Hand-over after visiting a chain of hardware stores

They need a u-boat platform cart: a long, narrow platform with a tall handle at each end. One person uses it to bring cartons from the stock room into the aisles, pushing from either end. They and similar chains would take 3,000 a year.

What they asked for:
- Load: 800 kg of cartons, evenly spread. Most cartons have a 400 x 300 mm base, and no side is under 200 mm.
- Platform: at least 1,100 x 350 mm, with its top no more than 300 mm above the floor.
- Cartons are stacked to 1,300 mm above the floor. The ends must keep them aboard in normal pushing.
- It must pass a 600 mm gap between displays and fit a goods lift 1,450 mm deep.
- It must turn end for end in a 1,500 mm square lobby, yet run straight down a long aisle without being steered all the way.
- Handles: a hard push of 400 N, 1,100 mm above the floor, must not bend them for good.
- Staff lift one end of the empty cart by its handle to get over cable covers. Nothing may come away.
- Now and then it takes goods longer than the platform, so the ends must clear with a simple hand tool.
- Mass: 50 kg at most, as two people load it into a van.
- Floors are level tile and concrete. A few stores have a short ramp at the back door, and want to take the full load over it.
- It lives indoors and in closed trailers, from -10 to 50 °C. The platform is scuffed all day and must not shed paint or rust onto cartons.

We are a general metalwork firm. We can machine, weld, cast small runs, press, cut, fold, bend, punch and paint in house. Moulders, forges, platers, metal stockholders and dealers in wheels and fasteners are all within reach.

# The design

## What the loads come to

I size a little above the brief: 8,900 N on the platform (907 kg) and a 440 N push on a handle. With a 43.4 kg cart, 950 kg stands on the floor. The push acts 1,100 mm up, so it governs the handles and whatever holds them. The empty cart's end weighs about half of 43.4 kg, or 213 N at the handle.

The platform is 1,219 x 410 mm. That takes four 400 x 300 mm cartons in a row.

## Turning in the lobby, straight in the aisle

Two fixed wheels at one end and two swivels at the other would track well. But the cart then turns about its fixed end, and the far end swings on a radius of about 1,200 mm, which does not fit the lobby. Four swivels turn anywhere, but nothing resists sideways drift in an aisle.

I put two fixed wheels under the middle and a swivel caster at each corner. The cart turns about its centre. With the deck level and the handles upright, its outermost points are the handle sockets, which sweep a circle of 1,333 mm.

The casters hang 7 mm clear of the floor when the deck is level. The cart rocks by up to 0.8 degrees until one pair lands. If all six wheels were level, a small dip under the middle would move the load onto the casters.

With the load evenly spread, each centre wheel carries 950 / 2 = 475 kg. A bought 203 x 51 mm polyurethane wheel is rated at 544 kg. A 250 mm wheel would roll more easily, but would lift the platform to about 316 mm. The casters are 102 x 32 mm, rated at 136 kg each.

## A shallow frame that hangs from its middle

With the load on the centre wheels, each half of the deck is a cantilever. At the crossmember's face the moment is 7.3 N/mm x 574.5² / 2 = 1,205 N·m.

A 2 mm pan with 50 mm skirts has a section modulus of about 3,030 mm³, so it would see 397 MPa and yield, even in S355. Four folded stiffeners, two on each side of the crossmember, raise the modulus to about 16,100 mm³ and bring the stress to 75 MPa. I expect up to about 140 MPa locally, still to be tested. A 4 mm pan without stiffeners would reach about 200 MPa and weigh over 5 kg more.

The crossmember is a 70 x 48 x 3 mm U in S235. If all the load came in through the stiffeners, 98 mm inboard of the wheels, it would see 4,450 x 98 / 3,360 = 130 MPa.

At each end a 3 mm S355 channel reaches 79 mm below the skirts. Its floor takes the casters, and its outer wall takes the handles.

## Wheels that spin however tight the nut is

The forks are 5 mm S235, welded under the crossmember. The wheels stand as far apart as the deck allows: the outer bolt heads end 202 mm from the centre line, within the pan's 203 mm half width.

Each M12 bolt draws the fork legs onto a 60 mm sleeve that runs through both bearings. Hub and spacers add up to 59 mm, so 1 mm of end play remains and the nut cannot load the balls. The plain shank is 73 mm long and spans the 72.5 mm across one washer and both legs, so no thread bears in the holes.

## Handles that are end walls and also lift out

Welded handles would block long goods. Flanged, bolted ones would put the whole push into a few bolts. I let the legs drop 95 mm into sockets, so the push passes as a couple between socket rim and foot. The sockets are 4 mm S355. Their rims lie below the lugs, as long goods would otherwise rub off their paint once the handles are out.

Each hoop is one 26.9 x 2.6 mm tube in S355. If one leg takes a whole 400 N push, it sees 400 x 834 / 1,102 = 303 MPa at the socket rim. A 2 mm wall would see 368 MPa there and yield. Three crossbars join the legs, and the lowest lands on the socket rims as the depth stop. Without a middle upright the openings would be 331 mm wide and a 200 mm carton could slip through. With it they are 159 mm.

An M6 screw in the channel wall stands in a 9 mm cross hole of each leg. It stops the handle lifting out and takes no part in a push. The channel's open ends let a 4 mm key reach it.

The legs have 1 mm of play fore and aft, 0.7 mm after coating. That lets the top move about 9 mm each way, which I accept so that painted parts still go together.

## A platform that can be scuffed

Cartons would soon wear through paint on a steel deck. I cover the pan with a bare 1.5 mm aluminium sheet with 1.2 mm raised lugs, held by six rivets. Its long sides fold down 20 mm over the pan's edges, where cartons dragged on from the side would scuff the paint. The rivets are stainless: their heads stand 0.3 mm above the lugs, where zinc plating would wear off and the steel would rust. At 50 °C the sheet outgrows the steel pan by 11e-6 x 580 x 30 = 0.19 mm at the corner rivets. Their slots leave 1.6 mm each way.

## How the shop makes 3,000 a year

- Pan, crossmember and stiffeners are laser cut and folded. Holes stay clear of the bends.
- End channels are punched and tapped on the turret, then folded with a 6 mm inside radius, which any S355 of this thickness allows. The tread sheet gets its holes and lugs on the same machine, and needs flat lands for the clamps. Its long sides are then folded down, with 15 mm left flat beside each bend for the die.
- Sockets (12,000) and forks (6,000) are numerous enough for press tools. The fork's legs lie along the strip, so its tight bends cross the grain.
- Hoops are bent once and drilled. Crossbars are sawn and coped, and uprights are sawn.
- Wheels with bearings and sleeves, casters, rivets, bolts, nuts and labels are bought.

## Order of assembly

1. Lay the pan upside down and weld in the crossmember, stiffeners and end channels, then the forks and sockets.
2. Weld crossbars and uprights into the hoops. Grind the beads under the lowest bar flush.
3. Mask the threads and powder coat the frame and handles.
4. Rivet on the tread sheet, middle pair first.
5. Fit the centre wheels, then bolt on the casters with the nuts underneath.
6. Drop in the handles, fit the lock screws and stick a label on each top crossbar.

## Check against the brief

- **800 kg, evenly spread:** met by calculation on level floors; a load test is to follow. At rest, the load's centre may sit 272 x 504 / 800 = 171 mm off the middle before a caster pair reaches its rating.
- **One person, from either end:** there is a handle at each end, but an easy enough start isn't shown. I reckon on 440 N to start the rated load, so 800 kg takes about 440 x 843 / 950 = 390 N, too close to a hard push of 400 N to call. The force is to be measured, and if it is over 400 N, the centre wheels must change for easier-rolling ones.
- **Platform size and height:** met, 1,219 x 410 mm, with lug tops at 269 mm when level and about 277 mm at the raised end when the cart rocks.
- **Stack to 1,300 mm, cartons from 200 mm:** met for normal pushing; the hoops reach 1,460 mm. A full load thrown against a handle in a hard stop is not covered, as the legs yield at about 938 N at 1,100 mm. Cartons could then fall on someone, so a label on each handle limits a loaded cart to a walk, with nobody ahead of it.
- **600 mm gap:** met, 519 mm even with casters swung outward.
- **Lift, 1,450 mm:** met, 1,283 mm when level, and about 1,305 mm when the cart rocks and a handle leans out in its sockets.
- **1,500 mm lobby:** met, 1,333 mm when level, and about 1,370 mm when the cart rocks and a handle leans out.
- **Straight running:** to be tested.
- **400 N push:** the legs meet it by calculation, at 151 MPa when both share it and at 303 MPa when one takes it all; a push on one side only is still to be tested. So are the sockets. In a 3 mm S235 wall I estimate peaks near yield at 440 N shared by two, so one socket that takes 400 N alone would see 235 x 400 / 220 = 427 MPa. The 4 mm S355 wall brings that to 427 x 3 / 4 = 320 MPa or less. The 3 mm channel wall that closes the sockets is to be checked too.
- **Lifting an end:** the lock screws take about 107 N each. They have only three turns of thread; to be tested.
- **Long goods:** met with a 4 mm key and a 95 mm lift. The empty sockets end 2.7 mm below the lug tops.
- **50 kg:** met as drawn, at about 43.4 kg, but open with the changes that a ramp asks for. That leaves 6.6 kg for the stronger casters and their end channels; to be worked out once the casters are chosen.
- **Full load over a ramp:** missed. At the foot of a ramp the centre wheels can lift, and the casters then allow 4 x 136 - 43 = 501 kg at most, if all four share it evenly. The casters must be rated at (800 + 50) / 3 = 283 kg, as the trade counts on three of the four; such casters are heavier, and mostly taller with larger plates, so the end channels must change with them, and the frame is to be tested resting on its ends. At 1 in 20 the full cart also pulls with 850 x 9.81 / 20 = 417 N, more than a hard push, so the label must set a lower load for ramps, found by test; the steepest ramp decides whether a brake is needed too.
- **-10 to 50 °C, no paint or rust on cartons:** met by the sheet, which is bare aluminium, covers the pan's long edges and has slots for its growth, and by the stainless rivets and the socket rims below the lugs. The plastic wheels under load at -10 and 50 °C are to be tested.

I have yet to put the stronger casters, their end channels and the labels into the model below. They hold up its release, and so do the ramp load on the label, the question of a brake, the starting force and the check of the channel wall behind the sockets.

design.py (build123d, millimetres) builds the pieces and their assembly, and ends with product, the parts list, where each made piece names the folder of its shop programs.

FILE: design.py
"""U-boat platform cart: a welded deck on two centre wheels and four swivel casters, with two lift-out handles."""
from math import cos, degrees, dist, radians, sin, tan

from build123d import *


# Deck pan
DECK_L, DECK_W, DECK_Z = 1219, 406, 266
SKIRT_H, PAN_BEND, PAN_T = 50, 3, 2
SKIRT_Z, UNDER_Z = DECK_Z - SKIRT_H, DECK_Z - PAN_T

# Tread sheet: bright aluminium, folded down over the powder-coated pan's long edges and held by six blind rivets
TREAD_L, TREAD_T, TREAD_FOLD = DECK_L - 4, 1.5, 20
TREAD_W = DECK_W + 2 * TREAD_T + 1  # over the folds, which stand 0.5 mm off the skirts
LUG_L, LUG_W, LUG_H, LUG_PITCH, LUG_ANGLE = 20, 3, 1.2, 35, 45  # embossed, as the shop stocks no rolled tread plate
LUG_COLUMNS, LUG_ROWS, LAND_R = 34, 21, 22
RIVET_HEAD, RIVET_HEAD_H = 14, 1.5
RIVET_D, RIVET_HOLE, TREAD_HOLE = 4.8, 5.1, 6  # room for the coat, and for the welded pan to shrink
TREAD_SLOT = 8  # under the corner rivets' heads, so that the aluminium can grow lengthwise on the steel
RIVET_X, RIVET_MID_X, RIVET_Y = 580, 50, 185  # the middle pair stands beside the crossmember, and locates the sheet
MID_RIVETS = [(s * RIVET_MID_X, s * RIVET_Y) for s in (-1, 1)]
CORNER_RIVETS = [(i * RIVET_X, j * RIVET_Y) for i in (-1, 1) for j in (-1, 1)]
RIVETS = MID_RIVETS + CORNER_RIVETS
CLAMP_X = 525  # a plain land beside each corner rivet, where the turret grips the sheet
LANDS = RIVETS + [(i * CLAMP_X, j * RIVET_Y) for i in (-1, 1) for j in (-1, 1)]

# End channels
CHANNEL_Z, CHANNEL_W, CHANNEL_T, CHANNEL_LEAN = 137, 126, 3, 5
CHANNEL_BEND = 6
CHANNEL_H = UNDER_Z - CHANNEL_Z
CHANNEL_SLOPE = (CHANNEL_H - CHANNEL_T * sin(radians(CHANNEL_LEAN))) / cos(radians(CHANNEL_LEAN))
SPAN = DECK_W - 2 * PAN_T - 1  # of all that lies between the skirts
CORNER = 3  # chamfers that clear the pan's bends

# Crossmember and stiffeners
CROSS_W, CROSS_H, CROSS_T = 70, UNDER_Z - SKIRT_Z, 3
STIFF_W, STIFF_H, STIFF_T, STIFF_Y = 50, CROSS_H, 2, 60  # their webs bear in line on the crossmember's floor
STIFF_RAKE = STIFF_H * tan(radians(CHANNEL_LEAN))
STIFF_L = (DECK_L - CROSS_W) / 2 - CHANNEL_W - (CHANNEL_H - STIFF_H) * tan(radians(CHANNEL_LEAN))
DRAIN_D = 8

# Sockets and handles
SOCKET_BORE, SOCKET_T, SOCKET_H, SOCKET_TOP = 28.5, 4, 95, DECK_Z  # the rims lie below the lugs, clear of long goods
FIT_UP = 0.1  # behind the sockets and on their rims
HOOP_D, HOOP_WALL, HOOP_R, HANDLE_TOP = 26.9, 2.6, 179, 1460  # 3/4 in pipe size
LEG_PLAY, LEG_CHAMFER = 1, 1  # fore and aft, 0.7 once coated; sideways the bore leaves more, for the legs' spacing
SOCKET_FLAT = HOOP_D + LEG_PLAY - SOCKET_BORE / 2 - FIT_UP
SOCKET_X, HANDLE_X = DECK_L / 2 + FIT_UP + SOCKET_FLAT, (DECK_L + HOOP_D + LEG_PLAY) / 2
LEG_Z = SOCKET_TOP - SOCKET_H  # the legs fill the sockets' depth
LOCK_D, LOCK_Z = 6, 197  # an M6 screw in the channel's wall behind each socket keeps the leg from lifting out
LOCK_L, LOCK_HOLE = 10, 9  # its tip stands free in a cross hole of the leg
LEG_L = HANDLE_TOP - HOOP_D / 2 - HOOP_R - LEG_Z
BAR_H, BAR_W, BAR_WALL, BAR_PITCH = 25, 15, 1.5, 482
BAR_L = 2 * HOOP_R - 23
BAR_ZS = [SOCKET_TOP + FIT_UP + BAR_H / 2 + i * BAR_PITCH for i in range(3)]  # the lowest bar is the depth stop
UPRIGHT_W, UPRIGHT_WALL, UPRIGHT_L, TUBE_CORNER = 14, 1.2, BAR_PITCH - BAR_H, 2

# Centre wheels, 8 x 2 in, bought complete with their bearings, spanner sleeve and spacers
WHEEL_R, WHEEL_W, WHEEL_Y = 101.5, 51, 158
CROWN, CROWN_W, CROWN_EDGE = 1.5, 44, 5
RIM_R, RIM_IN, HUB_D, POCKET_R = 89, 78, 58, 3
RIBS, RIB_T, RIB_H, RIB_TURN = 6, 5, 22, 10
HUB_L, HUB_BORE, WEB_T = 52, 40, 8
BEARING_D, BEARING_BORE, BEARING_W, BEARING_RING = 47, 20, 14, 28.6  # bearing 6204
SLEEVE_L, SLEEVE_BORE = 60, 12.2  # it runs through both bearings from leg to leg, and takes the nut's pull
END_PLAY = 1  # the sleeve is so much longer than hub and spacers, so that the nut can't load the balls
SPACER_D, SPACER_L = 26, (SLEEVE_L - HUB_L - END_PLAY) / 2  # they ride on the sleeve

# Forks and axles
FORK_T, FORK_L, FORK_TAPER, FORK_END_R = 5, 70, 9, 23
FORK_W, FORK_DROP = SLEEVE_L + 2 * FORK_T, SKIRT_Z - WHEEL_R
FORK_STRAIGHT = FORK_DROP - (FORK_L / 2 * cos(radians(FORK_TAPER)) - FORK_END_R) / sin(radians(FORK_TAPER))
JIG_HOLE, JIG_HOLES = 10, [(0, y) for y in (-WHEEL_Y, 0, WHEEL_Y)]
AXLE_D, AXLE_HOLE, AXLE_L, AXLE_THREAD = 12, 13, 95, 22  # M12; the plain shank reaches through both legs
WASHER_D, WASHER_T = 24, 2.5  # ISO 7089 M12

# Swivel casters, 4 x 1 1/4 in. With the deck level they hang 7 mm clear of the floor, and about 3 under the rated load,
# so the cart rocks onto either pair and turns on the spot.
CASTER_X, CASTER_Y, CASTER_H, TRAIL = (DECK_L - CHANNEL_W) / 2, 166, 130, 42
PLATE_L, PLATE_W, PLATE_T = 92, 60, 2.5  # standard 2 3/8 x 3 5/8 in top plate
BOLT_DX, BOLT_DY, BOLT_D, BOLT_HOLE, BOLT_L = 74, 44, 8, 9, 16  # its hole pattern, for M8 bolts through the channel's floor
NUT_H, NUT_FLATS, NUT_FLANGE = 8, 13, 17.9  # DIN 6923 M8
RACE_D, RACE_Z, HORN_Z, HORN_W, HORN_T, HORN_END_R = 57, 12, 22, 45, 2.5, 14
ROLLER_R, ROLLER_W, RING_R, GUARD_R = 51, 32, 38, 34
ROLLER_DROP = CASTER_H - ROLLER_R
CASTERS = [(-CASTER_X, -CASTER_Y, -16), (-CASTER_X, CASTER_Y, -47), (CASTER_X, -CASTER_Y, 165), (CASTER_X, CASTER_Y, 170)]

ON_BASE = (Align.CENTER, Align.CENTER, Align.MIN)
HANGING = (Align.CENTER, Align.CENTER, Align.MAX)


def u_section(width, depth, t, radius):
    """Sheet folded to a U that stands on its web, with this inside radius."""
    with BuildSketch() as section:
        Rectangle(width, depth, align=(Align.CENTER, Align.MIN))
        fillet(section.vertices().group_by(Axis.Y)[0], radius + t)
        with Locations((0, t)):
            RectangleRounded(width - 2 * t, 2 * depth, radius, align=(Align.CENTER, Align.MIN), mode=Mode.SUBTRACT)
    return section.sketch


def box_section(width, height, wall):
    with BuildSketch() as section:
        RectangleRounded(width, height, TUBE_CORNER)
        RectangleRounded(width - 2 * wall, height - 2 * wall, TUBE_CORNER - wall, mode=Mode.SUBTRACT)
    return section.sketch


def make_deck_pan():
    with BuildPart() as pan:
        with BuildSketch(Plane.YZ):
            add(u_section(DECK_W, SKIRT_H, PAN_T, PAN_BEND), rotation=180)
        extrude(amount=DECK_L / 2, both=True)
        with Locations(*RIVETS):
            Hole(RIVET_HOLE / 2)
    return pan.part


def lug_places():
    """(x, y, angle) of each lug: staggered rows lean left and right in turn, and keep off the lands."""
    places = []
    for row in range(LUG_ROWS):
        count, y = LUG_COLUMNS - row % 2, (row - (LUG_ROWS - 1) / 2) * LUG_PITCH / 2
        places += [((i - (count - 1) / 2) * LUG_PITCH, y, LUG_ANGLE * (-1) ** row) for i in range(count)]
    return [place for place in places if all(dist(place[:2], land) > LAND_R for land in LANDS)]


def make_tread_sheet():
    with BuildPart() as lug:
        with BuildSketch():
            SlotOverall(LUG_L + 2 * LUG_H, LUG_W + 2 * LUG_H)
        extrude(amount=LUG_H, taper=45)
    with BuildPart() as sheet:
        with BuildSketch(Plane.YZ.offset(-TREAD_L / 2)), Locations((0, TREAD_T)):
            add(u_section(TREAD_W, TREAD_FOLD, TREAD_T, PAN_BEND + PAN_T), rotation=180)
        extrude(amount=TREAD_L)
        with Locations(*MID_RIVETS):
            Hole(TREAD_HOLE / 2)
        with BuildSketch(), Locations(*CORNER_RIVETS):
            SlotOverall(TREAD_SLOT, TREAD_HOLE)
        extrude(amount=TREAD_T, mode=Mode.SUBTRACT)
    foot, *skin = lug.faces().sort_by(Axis.Z)
    *faces, under, top = sheet.faces().sort_by(SortBy.AREA)  # the two largest, in either order
    for side in (under, top):  # embossed: both sides rise alike
        places = [Location((x, y, side.center().Z), angle) for x, y, angle in lug_places()]
        faces += [Face(side.outer_wire(), side.inner_wires() + [place * foot.outer_wire() for place in places])]
        faces += [place * face for place in places for face in skin]
    return Solid(Shell(faces))


def bolt_places():
    """(x, y) of the eight caster bolts in a channel's floor, from its middle."""
    return [(i * BOLT_DX / 2, s * CASTER_Y + j * BOLT_DY / 2) for s in (-1, 1) for i in (-1, 1) for j in (-1, 1)]


def make_end_channel():
    lean = radians(CHANNEL_LEAN)
    with BuildPart() as channel:
        with BuildSketch(Plane.XZ):
            with BuildLine():
                FilletPolyline((CHANNEL_W / 2, CHANNEL_H), (CHANNEL_W / 2, 0), (-CHANNEL_W / 2, 0),
                               (-CHANNEL_W / 2 - CHANNEL_SLOPE * sin(lean), CHANNEL_SLOPE * cos(lean)), radius=CHANNEL_BEND + CHANNEL_T)
                offset(amount=CHANNEL_T, side=Side.RIGHT)
            make_face()
        extrude(amount=SPAN / 2, both=True)
        chamfer([e for e in channel.edges() if e.center().Z > CHANNEL_H - 1 and e.length < 2 * CHANNEL_T], CORNER)
        with Locations(*bolt_places()):
            Hole(BOLT_HOLE / 2)
        with Locations(Plane.YZ.offset(CHANNEL_W / 2)), Locations((-HOOP_R, LOCK_Z - CHANNEL_Z), (HOOP_R, LOCK_Z - CHANNEL_Z)):
            Hole(LOCK_D / 2, CHANNEL_T)  # tapped
    return channel.part


def make_crossmember():
    with BuildPart() as cross:
        with BuildSketch(Plane.XZ):
            add(u_section(CROSS_W, CROSS_H, CROSS_T, radius=CROSS_T))
        extrude(amount=SPAN / 2, both=True)
        chamfer(cross.edges().filter_by(Axis.X).group_by(Axis.Z)[-1], CORNER)
        with Locations(*JIG_HOLES):
            Hole(JIG_HOLE / 2)  # pins set the forks here, and the wash drains
    return cross.part


def make_stiffener():
    with BuildPart() as stiffener:
        with BuildSketch(Plane.YZ):
            add(u_section(STIFF_W, STIFF_H, STIFF_T, radius=STIFF_T))
        extrude(amount=STIFF_L)
        with BuildSketch(Plane.XZ):  # square at the crossmember; the other end leans with the end channel's wall
            Polygon((0, 0), (STIFF_L, 0), (STIFF_L - STIFF_RAKE, STIFF_H), (0, STIFF_H), align=None)
        extrude(amount=STIFF_W, both=True, mode=Mode.INTERSECT)
        with Locations((STIFF_L / 2, 0)):
            Hole(DRAIN_D / 2)
    return stiffener.part


def make_socket():
    """A U that the end channel's wall closes; its origin is the centre of the round, at the rim."""
    with BuildPart() as socket:
        with BuildSketch():
            for radius, mode in ((SOCKET_BORE / 2 + SOCKET_T, Mode.ADD), (SOCKET_BORE / 2, Mode.SUBTRACT)):
                with Locations((-SOCKET_BORE / 2, 0)):
                    SlotCenterToCenter(SOCKET_BORE, 2 * radius, mode=mode)
            split(bisect_by=Plane.YZ.offset(-SOCKET_FLAT))
        extrude(amount=-SOCKET_H)
    return socket.part


def make_hoop():
    # Its ends are chamfered to find the sockets, and stay open so that the wash drains
    with BuildPart() as hoop:
        with BuildLine(Plane.YZ) as path:
            Line((-HOOP_R, 0), (-HOOP_R, LEG_L))
            CenterArc((0, LEG_L), HOOP_R, 180, -180)
            Line((HOOP_R, LEG_L), (HOOP_R, 0))
        with BuildSketch(), Locations((0, -HOOP_R)):
            Circle(HOOP_D / 2)
            Circle(HOOP_D / 2 - HOOP_WALL, mode=Mode.SUBTRACT)
        sweep(path=path.wire())
        chamfer([end.outer_wire().edge() for end in hoop.faces().filter_by(Plane.XY)], LEG_CHAMFER)
        with Locations(Plane.YZ), Locations((-HOOP_R, LOCK_Z - LEG_Z), (HOOP_R, LOCK_Z - LEG_Z)):
            Hole(LOCK_HOLE / 2)  # through both walls, so that the handle goes in either way round
    return hoop.part


def make_crossbar():
    with BuildPart() as bar:
        with BuildSketch(Plane.YZ):
            add(box_section(BAR_W, BAR_H, BAR_WALL))
        extrude(amount=BAR_L / 2, both=True)
        with Locations((-HOOP_R, 0), (HOOP_R, 0)):  # coped to the legs
            Cylinder(HOOP_D / 2, BAR_H, mode=Mode.SUBTRACT)
    return bar.part


def make_upright():
    with BuildPart() as upright:
        with BuildSketch():
            add(box_section(UPRIGHT_W, UPRIGHT_W, UPRIGHT_WALL))
        extrude(amount=UPRIGHT_L)
    return upright.part


def make_fork():
    with BuildPart() as fork:
        with BuildSketch(Plane.YZ):
            add(u_section(FORK_W, FORK_DROP + FORK_END_R, FORK_T, radius=FORK_T), rotation=180)
        extrude(amount=FORK_L / 2, both=True)
        with BuildSketch(Plane.XZ):
            add(fork_leg())
        extrude(amount=FORK_W, both=True, mode=Mode.INTERSECT)
        Hole(JIG_HOLE / 2)
    return fork.part


def fork_leg():
    """The fork from the side: straight under the crown, then tapering to a round end about the axle."""
    with BuildSketch() as leg:
        with BuildLine():
            shoulders = Polyline((-FORK_L / 2, -FORK_STRAIGHT), (-FORK_L / 2, 0), (FORK_L / 2, 0), (FORK_L / 2, -FORK_STRAIGHT))
            end = CenterArc((0, -FORK_DROP), FORK_END_R, -FORK_TAPER, 2 * FORK_TAPER - 180)
            Line(shoulders @ 1, end @ 0)
            Line(end @ 1, shoulders @ 0)
        make_face()
        with Locations((0, -FORK_DROP)):
            Circle(AXLE_HOLE / 2, mode=Mode.SUBTRACT)
    return leg.sketch


def make_wheel_core():
    with BuildPart() as core:
        Cylinder(RIM_R, WHEEL_W)
        Cylinder(RIM_IN, WHEEL_W, mode=Mode.SUBTRACT)
        Cylinder(RIM_IN, 2 * RIB_H)
        Cylinder(HUB_D / 2, HUB_L)
        with BuildSketch(Plane.XY.offset(WEB_T / 2)) as pockets:
            Circle(RIM_IN)
            Circle(HUB_D / 2, mode=Mode.SUBTRACT)
            with PolarLocations(RIM_R / 2, RIBS):
                Rectangle(RIM_R, RIB_T, mode=Mode.SUBTRACT)
            fillet(pockets.vertices(), POCKET_R)
        extrude(amount=RIB_H, mode=Mode.SUBTRACT)
        with Locations((0, 0, HUB_L / 2)):
            CounterBoreHole(HUB_BORE / 2, BEARING_D / 2, BEARING_W)
        split(bisect_by=Plane.XY)
        mirror(about=Plane.XY)
    return core.part


def make_wheel_tread():
    with BuildPart() as tread:
        with BuildSketch(Plane.XZ) as section:
            with BuildLine():
                crown = ThreePointArc((WHEEL_R - CROWN, -CROWN_W / 2), (WHEEL_R, 0), (WHEEL_R - CROWN, CROWN_W / 2))
                Polyline(crown @ 0, (RIM_R, -WHEEL_W / 2), (RIM_R, WHEEL_W / 2), crown @ 1)
            make_face()
            fillet(section.vertices().group_by(Axis.X)[-1], CROWN_EDGE)
        revolve(axis=Axis.Z)
    return tread.part


def ring(outside, bore, length):
    with BuildPart() as part:
        Cylinder(outside / 2, length, align=ON_BASE)
        Hole(bore / 2)
    return part.part


def make_sleeve():
    return ring(BEARING_BORE, SLEEVE_BORE, SLEEVE_L)


def make_spacer():
    return ring(SPACER_D, BEARING_BORE, SPACER_L)


def make_inner_ring():
    return ring(BEARING_RING, BEARING_BORE, BEARING_W)


def make_outer_ring():
    return ring(BEARING_D, BEARING_RING + 0.4, BEARING_W)


def hexagon(flats, height):
    with BuildPart() as part:
        with BuildSketch():
            RegularPolygon(flats / 2, 6, major_radius=False)
        extrude(amount=height)
    return part.part


def button_head(diameter, height, key):
    with BuildPart() as head:
        with BuildSketch(Plane.XZ):
            with BuildLine():
                base = Polyline((0.3 * diameter, height), (0, height), (0, 0), (diameter / 2, 0), (diameter / 2, 0.15 * height))
                RadiusArc(base @ 1, base @ 0, -0.6 * diameter)
            make_face()
        revolve(axis=Axis.Z)
        with Locations((0, 0, 0.4 * height)):
            add(hexagon(key, height), mode=Mode.SUBTRACT)
    return head.part


def button_screw(d, length, key):
    """In the proportions of ISO 7380."""
    with BuildPart() as screw:
        add(button_head(1.75 * d, 0.55 * d, key))
        Cylinder(d / 2, length, align=HANGING)
    return screw.part


def make_axle_bolt():
    return button_screw(AXLE_D, AXLE_L, key=8)


def make_caster_bolt():
    return button_screw(BOLT_D, BOLT_L, key=5)


def make_lock_screw():
    return button_screw(LOCK_D, LOCK_L, key=4)


def make_axle_washer():
    return ring(WASHER_D, AXLE_HOLE, WASHER_T)


def make_axle_nut():
    with BuildPart() as nut:
        add(hexagon(18, 10.8))
        Cylinder(8.4, 14.4, align=ON_BASE)
        Hole(AXLE_D / 2)
    return nut.part


def make_caster_nut():
    with BuildPart() as nut:
        add(hexagon(NUT_FLATS, NUT_H))
        Cylinder(NUT_FLANGE / 2, 1.5, align=ON_BASE)
        Hole(BOLT_D / 2)
    return nut.part


def make_rivet():
    grip = TREAD_T + PAN_T
    with BuildPart() as rivet:
        Cone(RIVET_HEAD / 2, RIVET_HEAD / 4, RIVET_HEAD_H, align=ON_BASE)
        Cylinder(RIVET_D / 2, grip, align=HANGING)
        with Locations((0, 0, -grip)):
            Cylinder(0.7 * RIVET_D, 3, align=HANGING)
        Hole(0.3 * RIVET_D)
    return rivet.part


def make_caster_plate():
    """The caster's fixed part; like the fork, it has its origin on the swivel axis, in the mounting face."""
    with BuildPart() as plate:
        with BuildSketch():
            RectangleRounded(PLATE_L, PLATE_W, 6)
            with GridLocations(BOLT_DX, BOLT_DY, 2, 2):
                Circle(BOLT_HOLE / 2, mode=Mode.SUBTRACT)
        extrude(amount=-PLATE_T)
        Cylinder(RACE_D / 2, RACE_Z - 2, align=HANGING)
        fillet(plate.edges().group_by(Axis.Z)[0], 3)
        Cylinder(6, HORN_Z + HORN_T + 1, align=HANGING)  # kingpin
        with Locations((0, 0, -HORN_Z - HORN_T - 0.2)):
            Cylinder(17, 3, align=HANGING)  # lower race
    return plate.part


def make_caster_fork():
    with BuildPart() as fork:
        with BuildSketch(Plane.XY.offset(-HORN_Z)) as plan:
            Circle(RACE_D / 2)
            Rectangle(2 * TRAIL, HORN_W, align=(Align.MIN, Align.CENTER))
            fillet([v for v in plan.vertices() if 0 < v.X < TRAIL and abs(v.Y) > 1], 20)
        extrude(amount=-CASTER_H)
        fillet(fork.faces().sort_by(Axis.Z)[-1].edges().filter_by(lambda e: e.center().X < 1.5 * TRAIL), 3)
        with BuildSketch(Plane.XY.offset(-HORN_Z - HORN_T)):
            add(offset(plan.sketch_local, -HORN_T, mode=Mode.PRIVATE))
        extrude(amount=-CASTER_H, mode=Mode.SUBTRACT)
        with BuildSketch(Plane.XZ):
            with BuildLine():
                top = Polyline((-RACE_D / 2, -HORN_Z - 6), (-RACE_D / 2, -HORN_Z), (TRAIL - 2, -HORN_Z))
                end = CenterArc((TRAIL, -ROLLER_DROP), HORN_END_R, 15, -148)
                Line(top @ 1, end @ 0)
                Line(end @ 1, top @ 0)
            make_face()
        extrude(amount=RACE_D, both=True, mode=Mode.INTERSECT)
        with BuildSketch(Plane.XZ), Locations((0, -HORN_Z)):
            Polygon((0, -1), (RACE_D / 2 - 4, -1), (RACE_D / 2, 3), (RACE_D / 2, HORN_Z - RACE_Z),
                    (RACE_D / 2 - 5, HORN_Z - RACE_Z), (RACE_D / 2 - 5, HORN_Z - RACE_Z + 2), (0, HORN_Z - RACE_Z + 2), align=None)
        revolve(axis=Axis.Z)
        Hole(6.1)
        with Locations(Location((TRAIL, 0, -ROLLER_DROP), (90, 0, 0))):  # its axle
            Cylinder(5, HORN_W)
            with Locations(Plane.XY.offset(HORN_W / 2), Plane.YX.offset(HORN_W / 2)):
                add(button_head(16, 4, 6))
    return fork.part


def make_caster_tyre():
    with BuildPart() as tyre:
        Cylinder(ROLLER_R, ROLLER_W)
        fillet(tyre.edges().filter_by(GeomType.CIRCLE), 7)
        Hole(RING_R)
    return tyre.part

def make_caster_core():
    with BuildPart() as core:
        Cylinder(RING_R, ROLLER_W + 1)
        with Locations(Plane.XY.offset((ROLLER_W + 1) / 2), Plane.YX.offset((ROLLER_W + 1) / 2)):
            Hole(GUARD_R + 0.3, 6)
        Hole(5.1)
    return core.part


def make_caster_guard():
    with BuildPart() as guard:
        with BuildSketch(Plane.XZ):
            Polygon((5, -9), (GUARD_R, -9), (GUARD_R, -4), (GUARD_R - 3, -4), (GUARD_R - 6, -6), (16, -4), (10, 0), (5, 0), align=None)
        revolve(axis=Axis.Z)
    return guard.part


if __name__ == "__main__":
    ENDS = [Rot(Z=180), Rot()]  # left, right
    AXLES = [Location((0, s * WHEEL_Y, WHEEL_R), (-90 * s, 0, 0)) for s in (-1, 1)]  # z points outward
    WHEELS = [axle * Rot(Z=s * RIB_TURN) for axle, s in zip(AXLES, (-1, 1))]
    SIDES = [axle * side for axle in AXLES for side in (Rot(), Rot(X=180))]  # outer and inner side of each wheel
    SWIVELS = [Location((x, y, CHANNEL_Z), turn) for x, y, turn in CASTERS]
    ROLLERS = [swivel * Location((TRAIL, 0, -ROLLER_DROP), (90, 0, 0)) for swivel in SWIVELS]
    BOLTS = [Pos(s * CASTER_X + x, y, CHANNEL_Z) for s in (-1, 1) for x, y in bolt_places()]
    LOCKS = [end * Location((DECK_L / 2 - CHANNEL_T, s * HOOP_R, LOCK_Z), (0, -90, 0)) for end in ENDS for s in (-1, 1)]
    channel, stiffener, socket, fork = make_end_channel(), make_stiffener(), make_socket(), make_fork()
    hoop, bar, upright, rivet = make_hoop(), make_crossbar(), make_upright(), make_rivet()

    core, tread, sleeve, spacer = make_wheel_core(), make_wheel_tread(), make_sleeve(), make_spacer()
    inner, outer, axle_bolt, axle_nut = make_inner_ring(), make_outer_ring(), make_axle_bolt(), make_axle_nut()
    plate, horn, tyre, hub, guard = make_caster_plate(), make_caster_fork(), make_caster_tyre(), make_caster_core(), make_caster_guard()
    washer, caster_bolt, caster_nut, lock_screw = make_axle_washer(), make_caster_bolt(), make_caster_nut(), make_lock_screw()

    assembly = Compound(children=[
        Pos(Z=DECK_Z) * make_deck_pan(),  # Deck pan-1
        Pos(Z=DECK_Z) * make_tread_sheet(),  # Tread sheet-1
        *[Pos(x, y, DECK_Z + TREAD_T) * rivet for x, y in RIVETS],  # Rivet
        *[end * Pos(CASTER_X, 0, CHANNEL_Z) * channel for end in ENDS],  # End channel
        Pos(Z=SKIRT_Z) * make_crossmember(),  # Crossmember-1
        *[end * Pos(CROSS_W / 2, s * STIFF_Y, SKIRT_Z) * stiffener for end in ENDS for s in (-1, 1)],  # Stiffener
        *[end * Pos(SOCKET_X, s * HOOP_R, SOCKET_TOP) * socket for end in ENDS for s in (-1, 1)],  # Socket
        *[end * Pos(HANDLE_X, 0, LEG_Z) * hoop for end in ENDS],  # Hoop
        *[end * Location((HANDLE_X, 0, z), 90) * bar for end in ENDS for z in BAR_ZS],  # Crossbar
        *[end * Pos(HANDLE_X, 0, z + BAR_H / 2) * upright for end in ENDS for z in BAR_ZS[:2]],  # Upright
        *[place * lock_screw for place in LOCKS],  # Lock screw
        *[Pos(0, s * WHEEL_Y, SKIRT_Z) * fork for s in (-1, 1)],  # Fork
        *[place * core for place in WHEELS],  # Wheel core
        *[place * tread for place in WHEELS],  # Wheel tread
        *[place * Pos(Z=HUB_L / 2 - BEARING_W) * outer for place in SIDES],  # Bearing outer ring
        *[place * Pos(Z=HUB_L / 2 - BEARING_W) * inner for place in SIDES],  # Bearing inner ring
        *[place * Pos(Z=-SLEEVE_L / 2) * sleeve for place in AXLES],  # Sleeve
        *[place * Pos(Z=HUB_L / 2) * spacer for place in SIDES],  # Spacer
        *[place * Pos(Z=FORK_W / 2) * washer for place in SIDES],  # Axle washer
        *[place * Pos(Z=FORK_W / 2 + WASHER_T) * axle_bolt for place in SIDES[::2]],  # Axle bolt
        *[place * Pos(Z=FORK_W / 2 + WASHER_T) * axle_nut for place in SIDES[1::2]],  # Axle nut
        *[Pos(x, y, CHANNEL_Z) * plate for x, y, _ in CASTERS],  # Caster plate
        *[place * horn for place in SWIVELS],  # Caster fork
        *[place * tyre for place in ROLLERS],  # Caster tyre
        *[place * hub for place in ROLLERS],  # Caster core
        *[place * side * Pos(Z=HORN_W / 2 - HORN_T) * guard for place in ROLLERS for side in (Rot(), Rot(X=180))],  # Caster guard
        *[place * Pos(Z=CHANNEL_T) * caster_bolt for place in BOLTS],  # Caster bolt
        *[place * Rot(X=180) * Pos(Z=PLATE_T) * caster_nut for place in BOLTS],  # Caster nut
    ])

    def copies(name, *numbers):
        return [f"{name}-{n}" for n in numbers]

    def made(folder, material="mild steel S235", finish="#b3aea4 paint"):
        return {"folder": folder, "material": material, "finish": finish}

    def unit(name, material, finish, grams):
        return {"bought": name, "material": material, "finish": finish, "grams": grams}

    def hinge(name, on, place):
        return {"name": name, "type": "hinge", "on": on, "moves": name, "at": place.position, "axis": place.z_axis.direction}

    bodies = {"frame": ["Deck pan-1"]}
    # MIG: stitched along the pan; crossmember and end channels are also welded to the skirts, over their whole depth
    joins = [[c, "Deck pan-1", "weld"] for c in ["Crossmember-1", *copies("Stiffener", 1, 2, 3, 4), *copies("End channel", 1, 2)]]
    joints, stops, handle_steps, wheel_steps, caster_steps = [], [], [], [], []
    UP, DOWN, PUSH, S355 = [0, 0, 1], [0, 0, -1], 500, "structural steel S355"
    LIFT, UNSCREWED = SOCKET_H + 10, 360 * LOCK_L
    WHEEL = "wheel 203 x 51, polyurethane on polypropylene, 544 kg, with two sealed 6204 ball bearings and spanner sleeve"
    CASTER = "swivel plate castor 102 x 32, 136 kg"
    for n, place in enumerate(LOCKS, 1):
        bodies[f"lock {n}"] = [f"Lock screw-{n}"]
        joints += [hinge(f"lock {n}", "frame", place) | {"type": "screw", "pitch": 1, "range": [0, UNSCREWED], "comes_out": True}]
    for n, end, side, out in ((1, "left", "near", -1), (2, "right", "far", 1)):
        pair, bars = (2 * n - 1, 2 * n), copies("Crossbar", 3 * n - 2, 3 * n - 1, 3 * n)
        uprights, handle, wheel = copies("Upright", *pair), f"{end} handle", f"{side} wheel"
        bodies[handle] = [f"Hoop-{n}", *bars, *uprights]
        bodies[wheel] = [f"Wheel core-{n}", f"Wheel tread-{n}", *copies("Bearing outer ring", *pair)]
        # The stiffeners' ends are welded up both walls and across the web
        joins += [[c, wall, "weld"] for c in copies("Stiffener", *pair) for wall in ("Crossmember-1", f"End channel-{n}")]
        joins += [[c, f"End channel-{n}", "weld"] for c in copies("Socket", *pair)]  # a 3 mm fillet down the outside of both legs
        joins += [[f"Fork-{n}", "Crossmember-1", "weld"]]
        # MIG all round, which seals the tubes; the beads under the lowest bar are ground flush, so that it lands on the sockets
        joins += [[c, f"Hoop-{n}", "weld"] for c in bars] + [[u, bars[i + j], "weld"] for i, u in enumerate(uprights) for j in (0, 1)]
        joints += [hinge(wheel, "frame", Location((0, out * WHEEL_Y, WHEEL_R), (-90, 0, 0))),
                   {"name": handle, "type": "slide", "on": "frame", "moves": handle, "at": [out * HANDLE_X, 0, SOCKET_TOP],
                    "axis": UP, "range": [0, LIFT], "comes_out": True, "after": {f"lock {i}": UNSCREWED for i in pair},
                    "holds_by": "hand"}]  # let go while it is lifted, it drops back onto the sockets
        stops += [{"joint": handle, "at": 0, "between": [bars[0], f"Socket-{2 * n}"]}]
        handle_steps += [
            {"group": handle, "steps": [{"put": [f"Hoop-{n}"]}, {"put": bars, "from": DOWN, "travel": LEG_L},
                                        {"put": uprights, "from": [1, 0, 0], "travel": 40}]},
            {"put": ["@" + handle], "from": UP, "travel": LIFT},
            *[{"put": [f"Lock screw-{i}"], "path": [[-20 * out, 0, 0], [0, 60 * s * out, 0]]} for i, s in zip(pair, (-1, 1))]]
        wheel_steps += [
            {"put": [*bodies[wheel], f"Sleeve-{n}", *copies("Bearing inner ring", *pair), *copies("Spacer", *pair)], "from": DOWN, "travel": 140},
            {"put": [f"Axle washer-{pair[0]}"], "from": [0, out, 0], "travel": 20},
            {"put": [f"Axle bolt-{n}"], "from": [0, out, 0], "travel": 100},
            {"put": [f"Axle washer-{pair[1]}"], "from": [0, -out, 0], "travel": 30},
            {"put": [f"Axle nut-{n}"], "from": [0, -out, 0], "travel": 25}]  # 35 N m, which closes the legs on the sleeve
    for n, (swivel, roller) in enumerate(zip(SWIVELS, ROLLERS), 1):
        bodies[f"swivel {n}"] = [f"Caster fork-{n}", *copies("Caster guard", 2 * n - 1, 2 * n)]
        bodies[f"roller {n}"] = [f"Caster tyre-{n}", f"Caster core-{n}"]
        joints += [hinge(f"swivel {n}", "frame", swivel), hinge(f"roller {n}", f"swivel {n}", roller)]
        caster_steps += [{"put": [f"Caster plate-{n}", *bodies[f"swivel {n}"], *bodies[f"roller {n}"]], "from": DOWN, "travel": 30}]

    def trailing(way):
        return {f"swivel {n}": way - turn for n, (_, _, turn) in enumerate(CASTERS, 1)}

    def rolling(place, distance):
        return {"roll": place} | {f"roller {n}": degrees(distance / ROLLER_R) for n in range(1, 5)}

    product = {
        "name": "U-boat platform cart",
        "yearly": 3000,
        "pieces": {
            "Deck pan": made("deck_pan", S355),
            "Tread sheet": made("tread_sheet", "aluminium 3003-H14", "aluminium"),
            "End channel": made("end_channel", S355),
            "Crossmember": made("crossmember"),
            "Stiffener": made("stiffener"),
            "Socket": made("socket", S355),
            "Hoop": made("hoop", S355),
            "Crossbar": made("crossbar"),
            "Upright": made("upright"),
            "Fork": made("fork"),
            "Lock screw": {"bought": f"ISO7380 M{LOCK_D}x{LOCK_L}", "finish": "zinc steel"},
            "Wheel core": unit(WHEEL, "PP", "#d9d8d2 plastic", 550),
            "Wheel tread": unit(WHEEL, "TPU", "#b93a2b plastic", 400),
            "Sleeve": unit(WHEEL, "mild steel S235", "zinc steel", 90),
            "Spacer": unit(WHEEL, "mild steel S235", "zinc steel", 7),
            "Bearing outer ring": unit(WHEEL, "bearing steel 100Cr6", "steel", 70),
            "Bearing inner ring": unit(WHEEL, "bearing steel 100Cr6", "steel", 35),
            "Axle bolt": unit(f"button head axle bolt M12 x {AXLE_L}, short thread, class 8.8", "bolt steel 23MnB4", "zinc steel", 95)
            | {"threads": [{"male": True, "d": AXLE_D, "pitch": 1.75, "from": [0, 0, AXLE_THREAD - AXLE_L], "to": [0, 0, -AXLE_L]}]},
            "Axle washer": {"bought": "ISO7089 M12"},
            "Axle nut": {"bought": "ISO7040 M12"},
            "Rivet": {"bought": "stainless blind rivet 4.8 x 8, large flange", "material": "stainless steel 1.4301", "finish": "steel", "grams": 2, "set": True},
            "Caster plate": unit(CASTER, "mild steel S235", "zinc steel", 200),
            "Caster fork": unit(CASTER, "mild steel S235", "zinc steel", 280),
            "Caster tyre": unit(CASTER, "TPU", "black rubber", 120),
            "Caster core": unit(CASTER, "PP", "#e4e2dc plastic", 80),
            "Caster guard": unit(CASTER, "PP", "#3a3838 plastic", 10),
            "Caster bolt": {"bought": f"ISO7380 M{BOLT_D}x{BOLT_L}", "finish": "zinc steel"},
            "Caster nut": {"bought": "serrated flange lock nut M8", "material": "cold-heading steel C10C", "finish": "zinc steel", "grams": 7,
                           "threads": [{"male": False, "d": BOLT_D, "pitch": 1.25, "from": [0, 0, 0], "to": [0, 0, NUT_H]}]},
        },
        "bodies": bodies,
        "joins": joins,
        "joints": joints,
        "stops": stops,
        # It also steers on the centre wheels, and rocks 0.8 degrees on their axles until a pair of swivels lands
        "rolls": {"along": [1, 0, 0], "wheels": [["near wheel", "Wheel tread-1"], ["far wheel", "Wheel tread-2"]]},
        "order": [
            {"put": ["Deck pan-1"]},
            {"put": ["Crossmember-1"], "from": DOWN, "travel": 60},
            {"put": copies("Stiffener", 1, 2, 3, 4), "from": DOWN, "travel": 60},
            *[{"put": [f"End channel-{n}"], "from": [s, 0, 0], "travel": 150} for n, s in ((1, -1), (2, 1))],
            {"put": copies("Fork", 1, 2), "from": DOWN, "travel": 20},
            {"put": copies("Socket", 1, 2, 3, 4), "from": UP, "travel": 100},  # the frame is then powder coated
            {"put": ["Tread sheet-1"], "from": UP, "travel": 30},
            {"put": copies("Rivet", *range(1, 7)), "from": UP, "travel": 15},
            *wheel_steps,
            *caster_steps,
            *[{"put": [f"Caster bolt-{n}" for n, (_, y) in enumerate(2 * bolt_places(), 1) if y * s > 0], "path": [[0, 0, 25], [0, 100 * s, 0]]}
              for s in (-1, 1)],
            # In the shop each fork is swung clear, and a socket runs the nuts on from below
            *[{"put": [f"Caster nut-{n}" for n, (x, _) in enumerate(2 * bolt_places(), 1) if x * s > 0], "path": [[0, 0, -11], [100 * s, 0, 0]]}
              for s in (-1, 1)],
            *handle_steps,
        ],
        "show": [
            {"move": trailing(180), "seconds": 1},
            {"move": rolling(PUSH, PUSH), "seconds": 2},
            {"move": trailing(0), "seconds": 1},
            {"move": rolling(0, 2 * PUSH), "seconds": 2},
        ],
        "carries": [{"on": ["Tread sheet-1"], "newtons": 8900}],
        # Starting the rated load takes 440 N, half on each leg; raising an end of the empty cart takes 213 N
        "spec": {"size": [1283, TREAD_W, HANDLE_TOP], "grams": 43400,
                 "loads": [*[{"on": "Hoop-1", "newtons": 220, "way": [1, 0, 0], "at": [-HANDLE_X, s * HOOP_R, 1100]} for s in (-1, 1)],
                           {"on": "Hoop-2", "newtons": 213, "way": UP, "at": [HANDLE_X, 0, HANDLE_TOP]}]},
    }
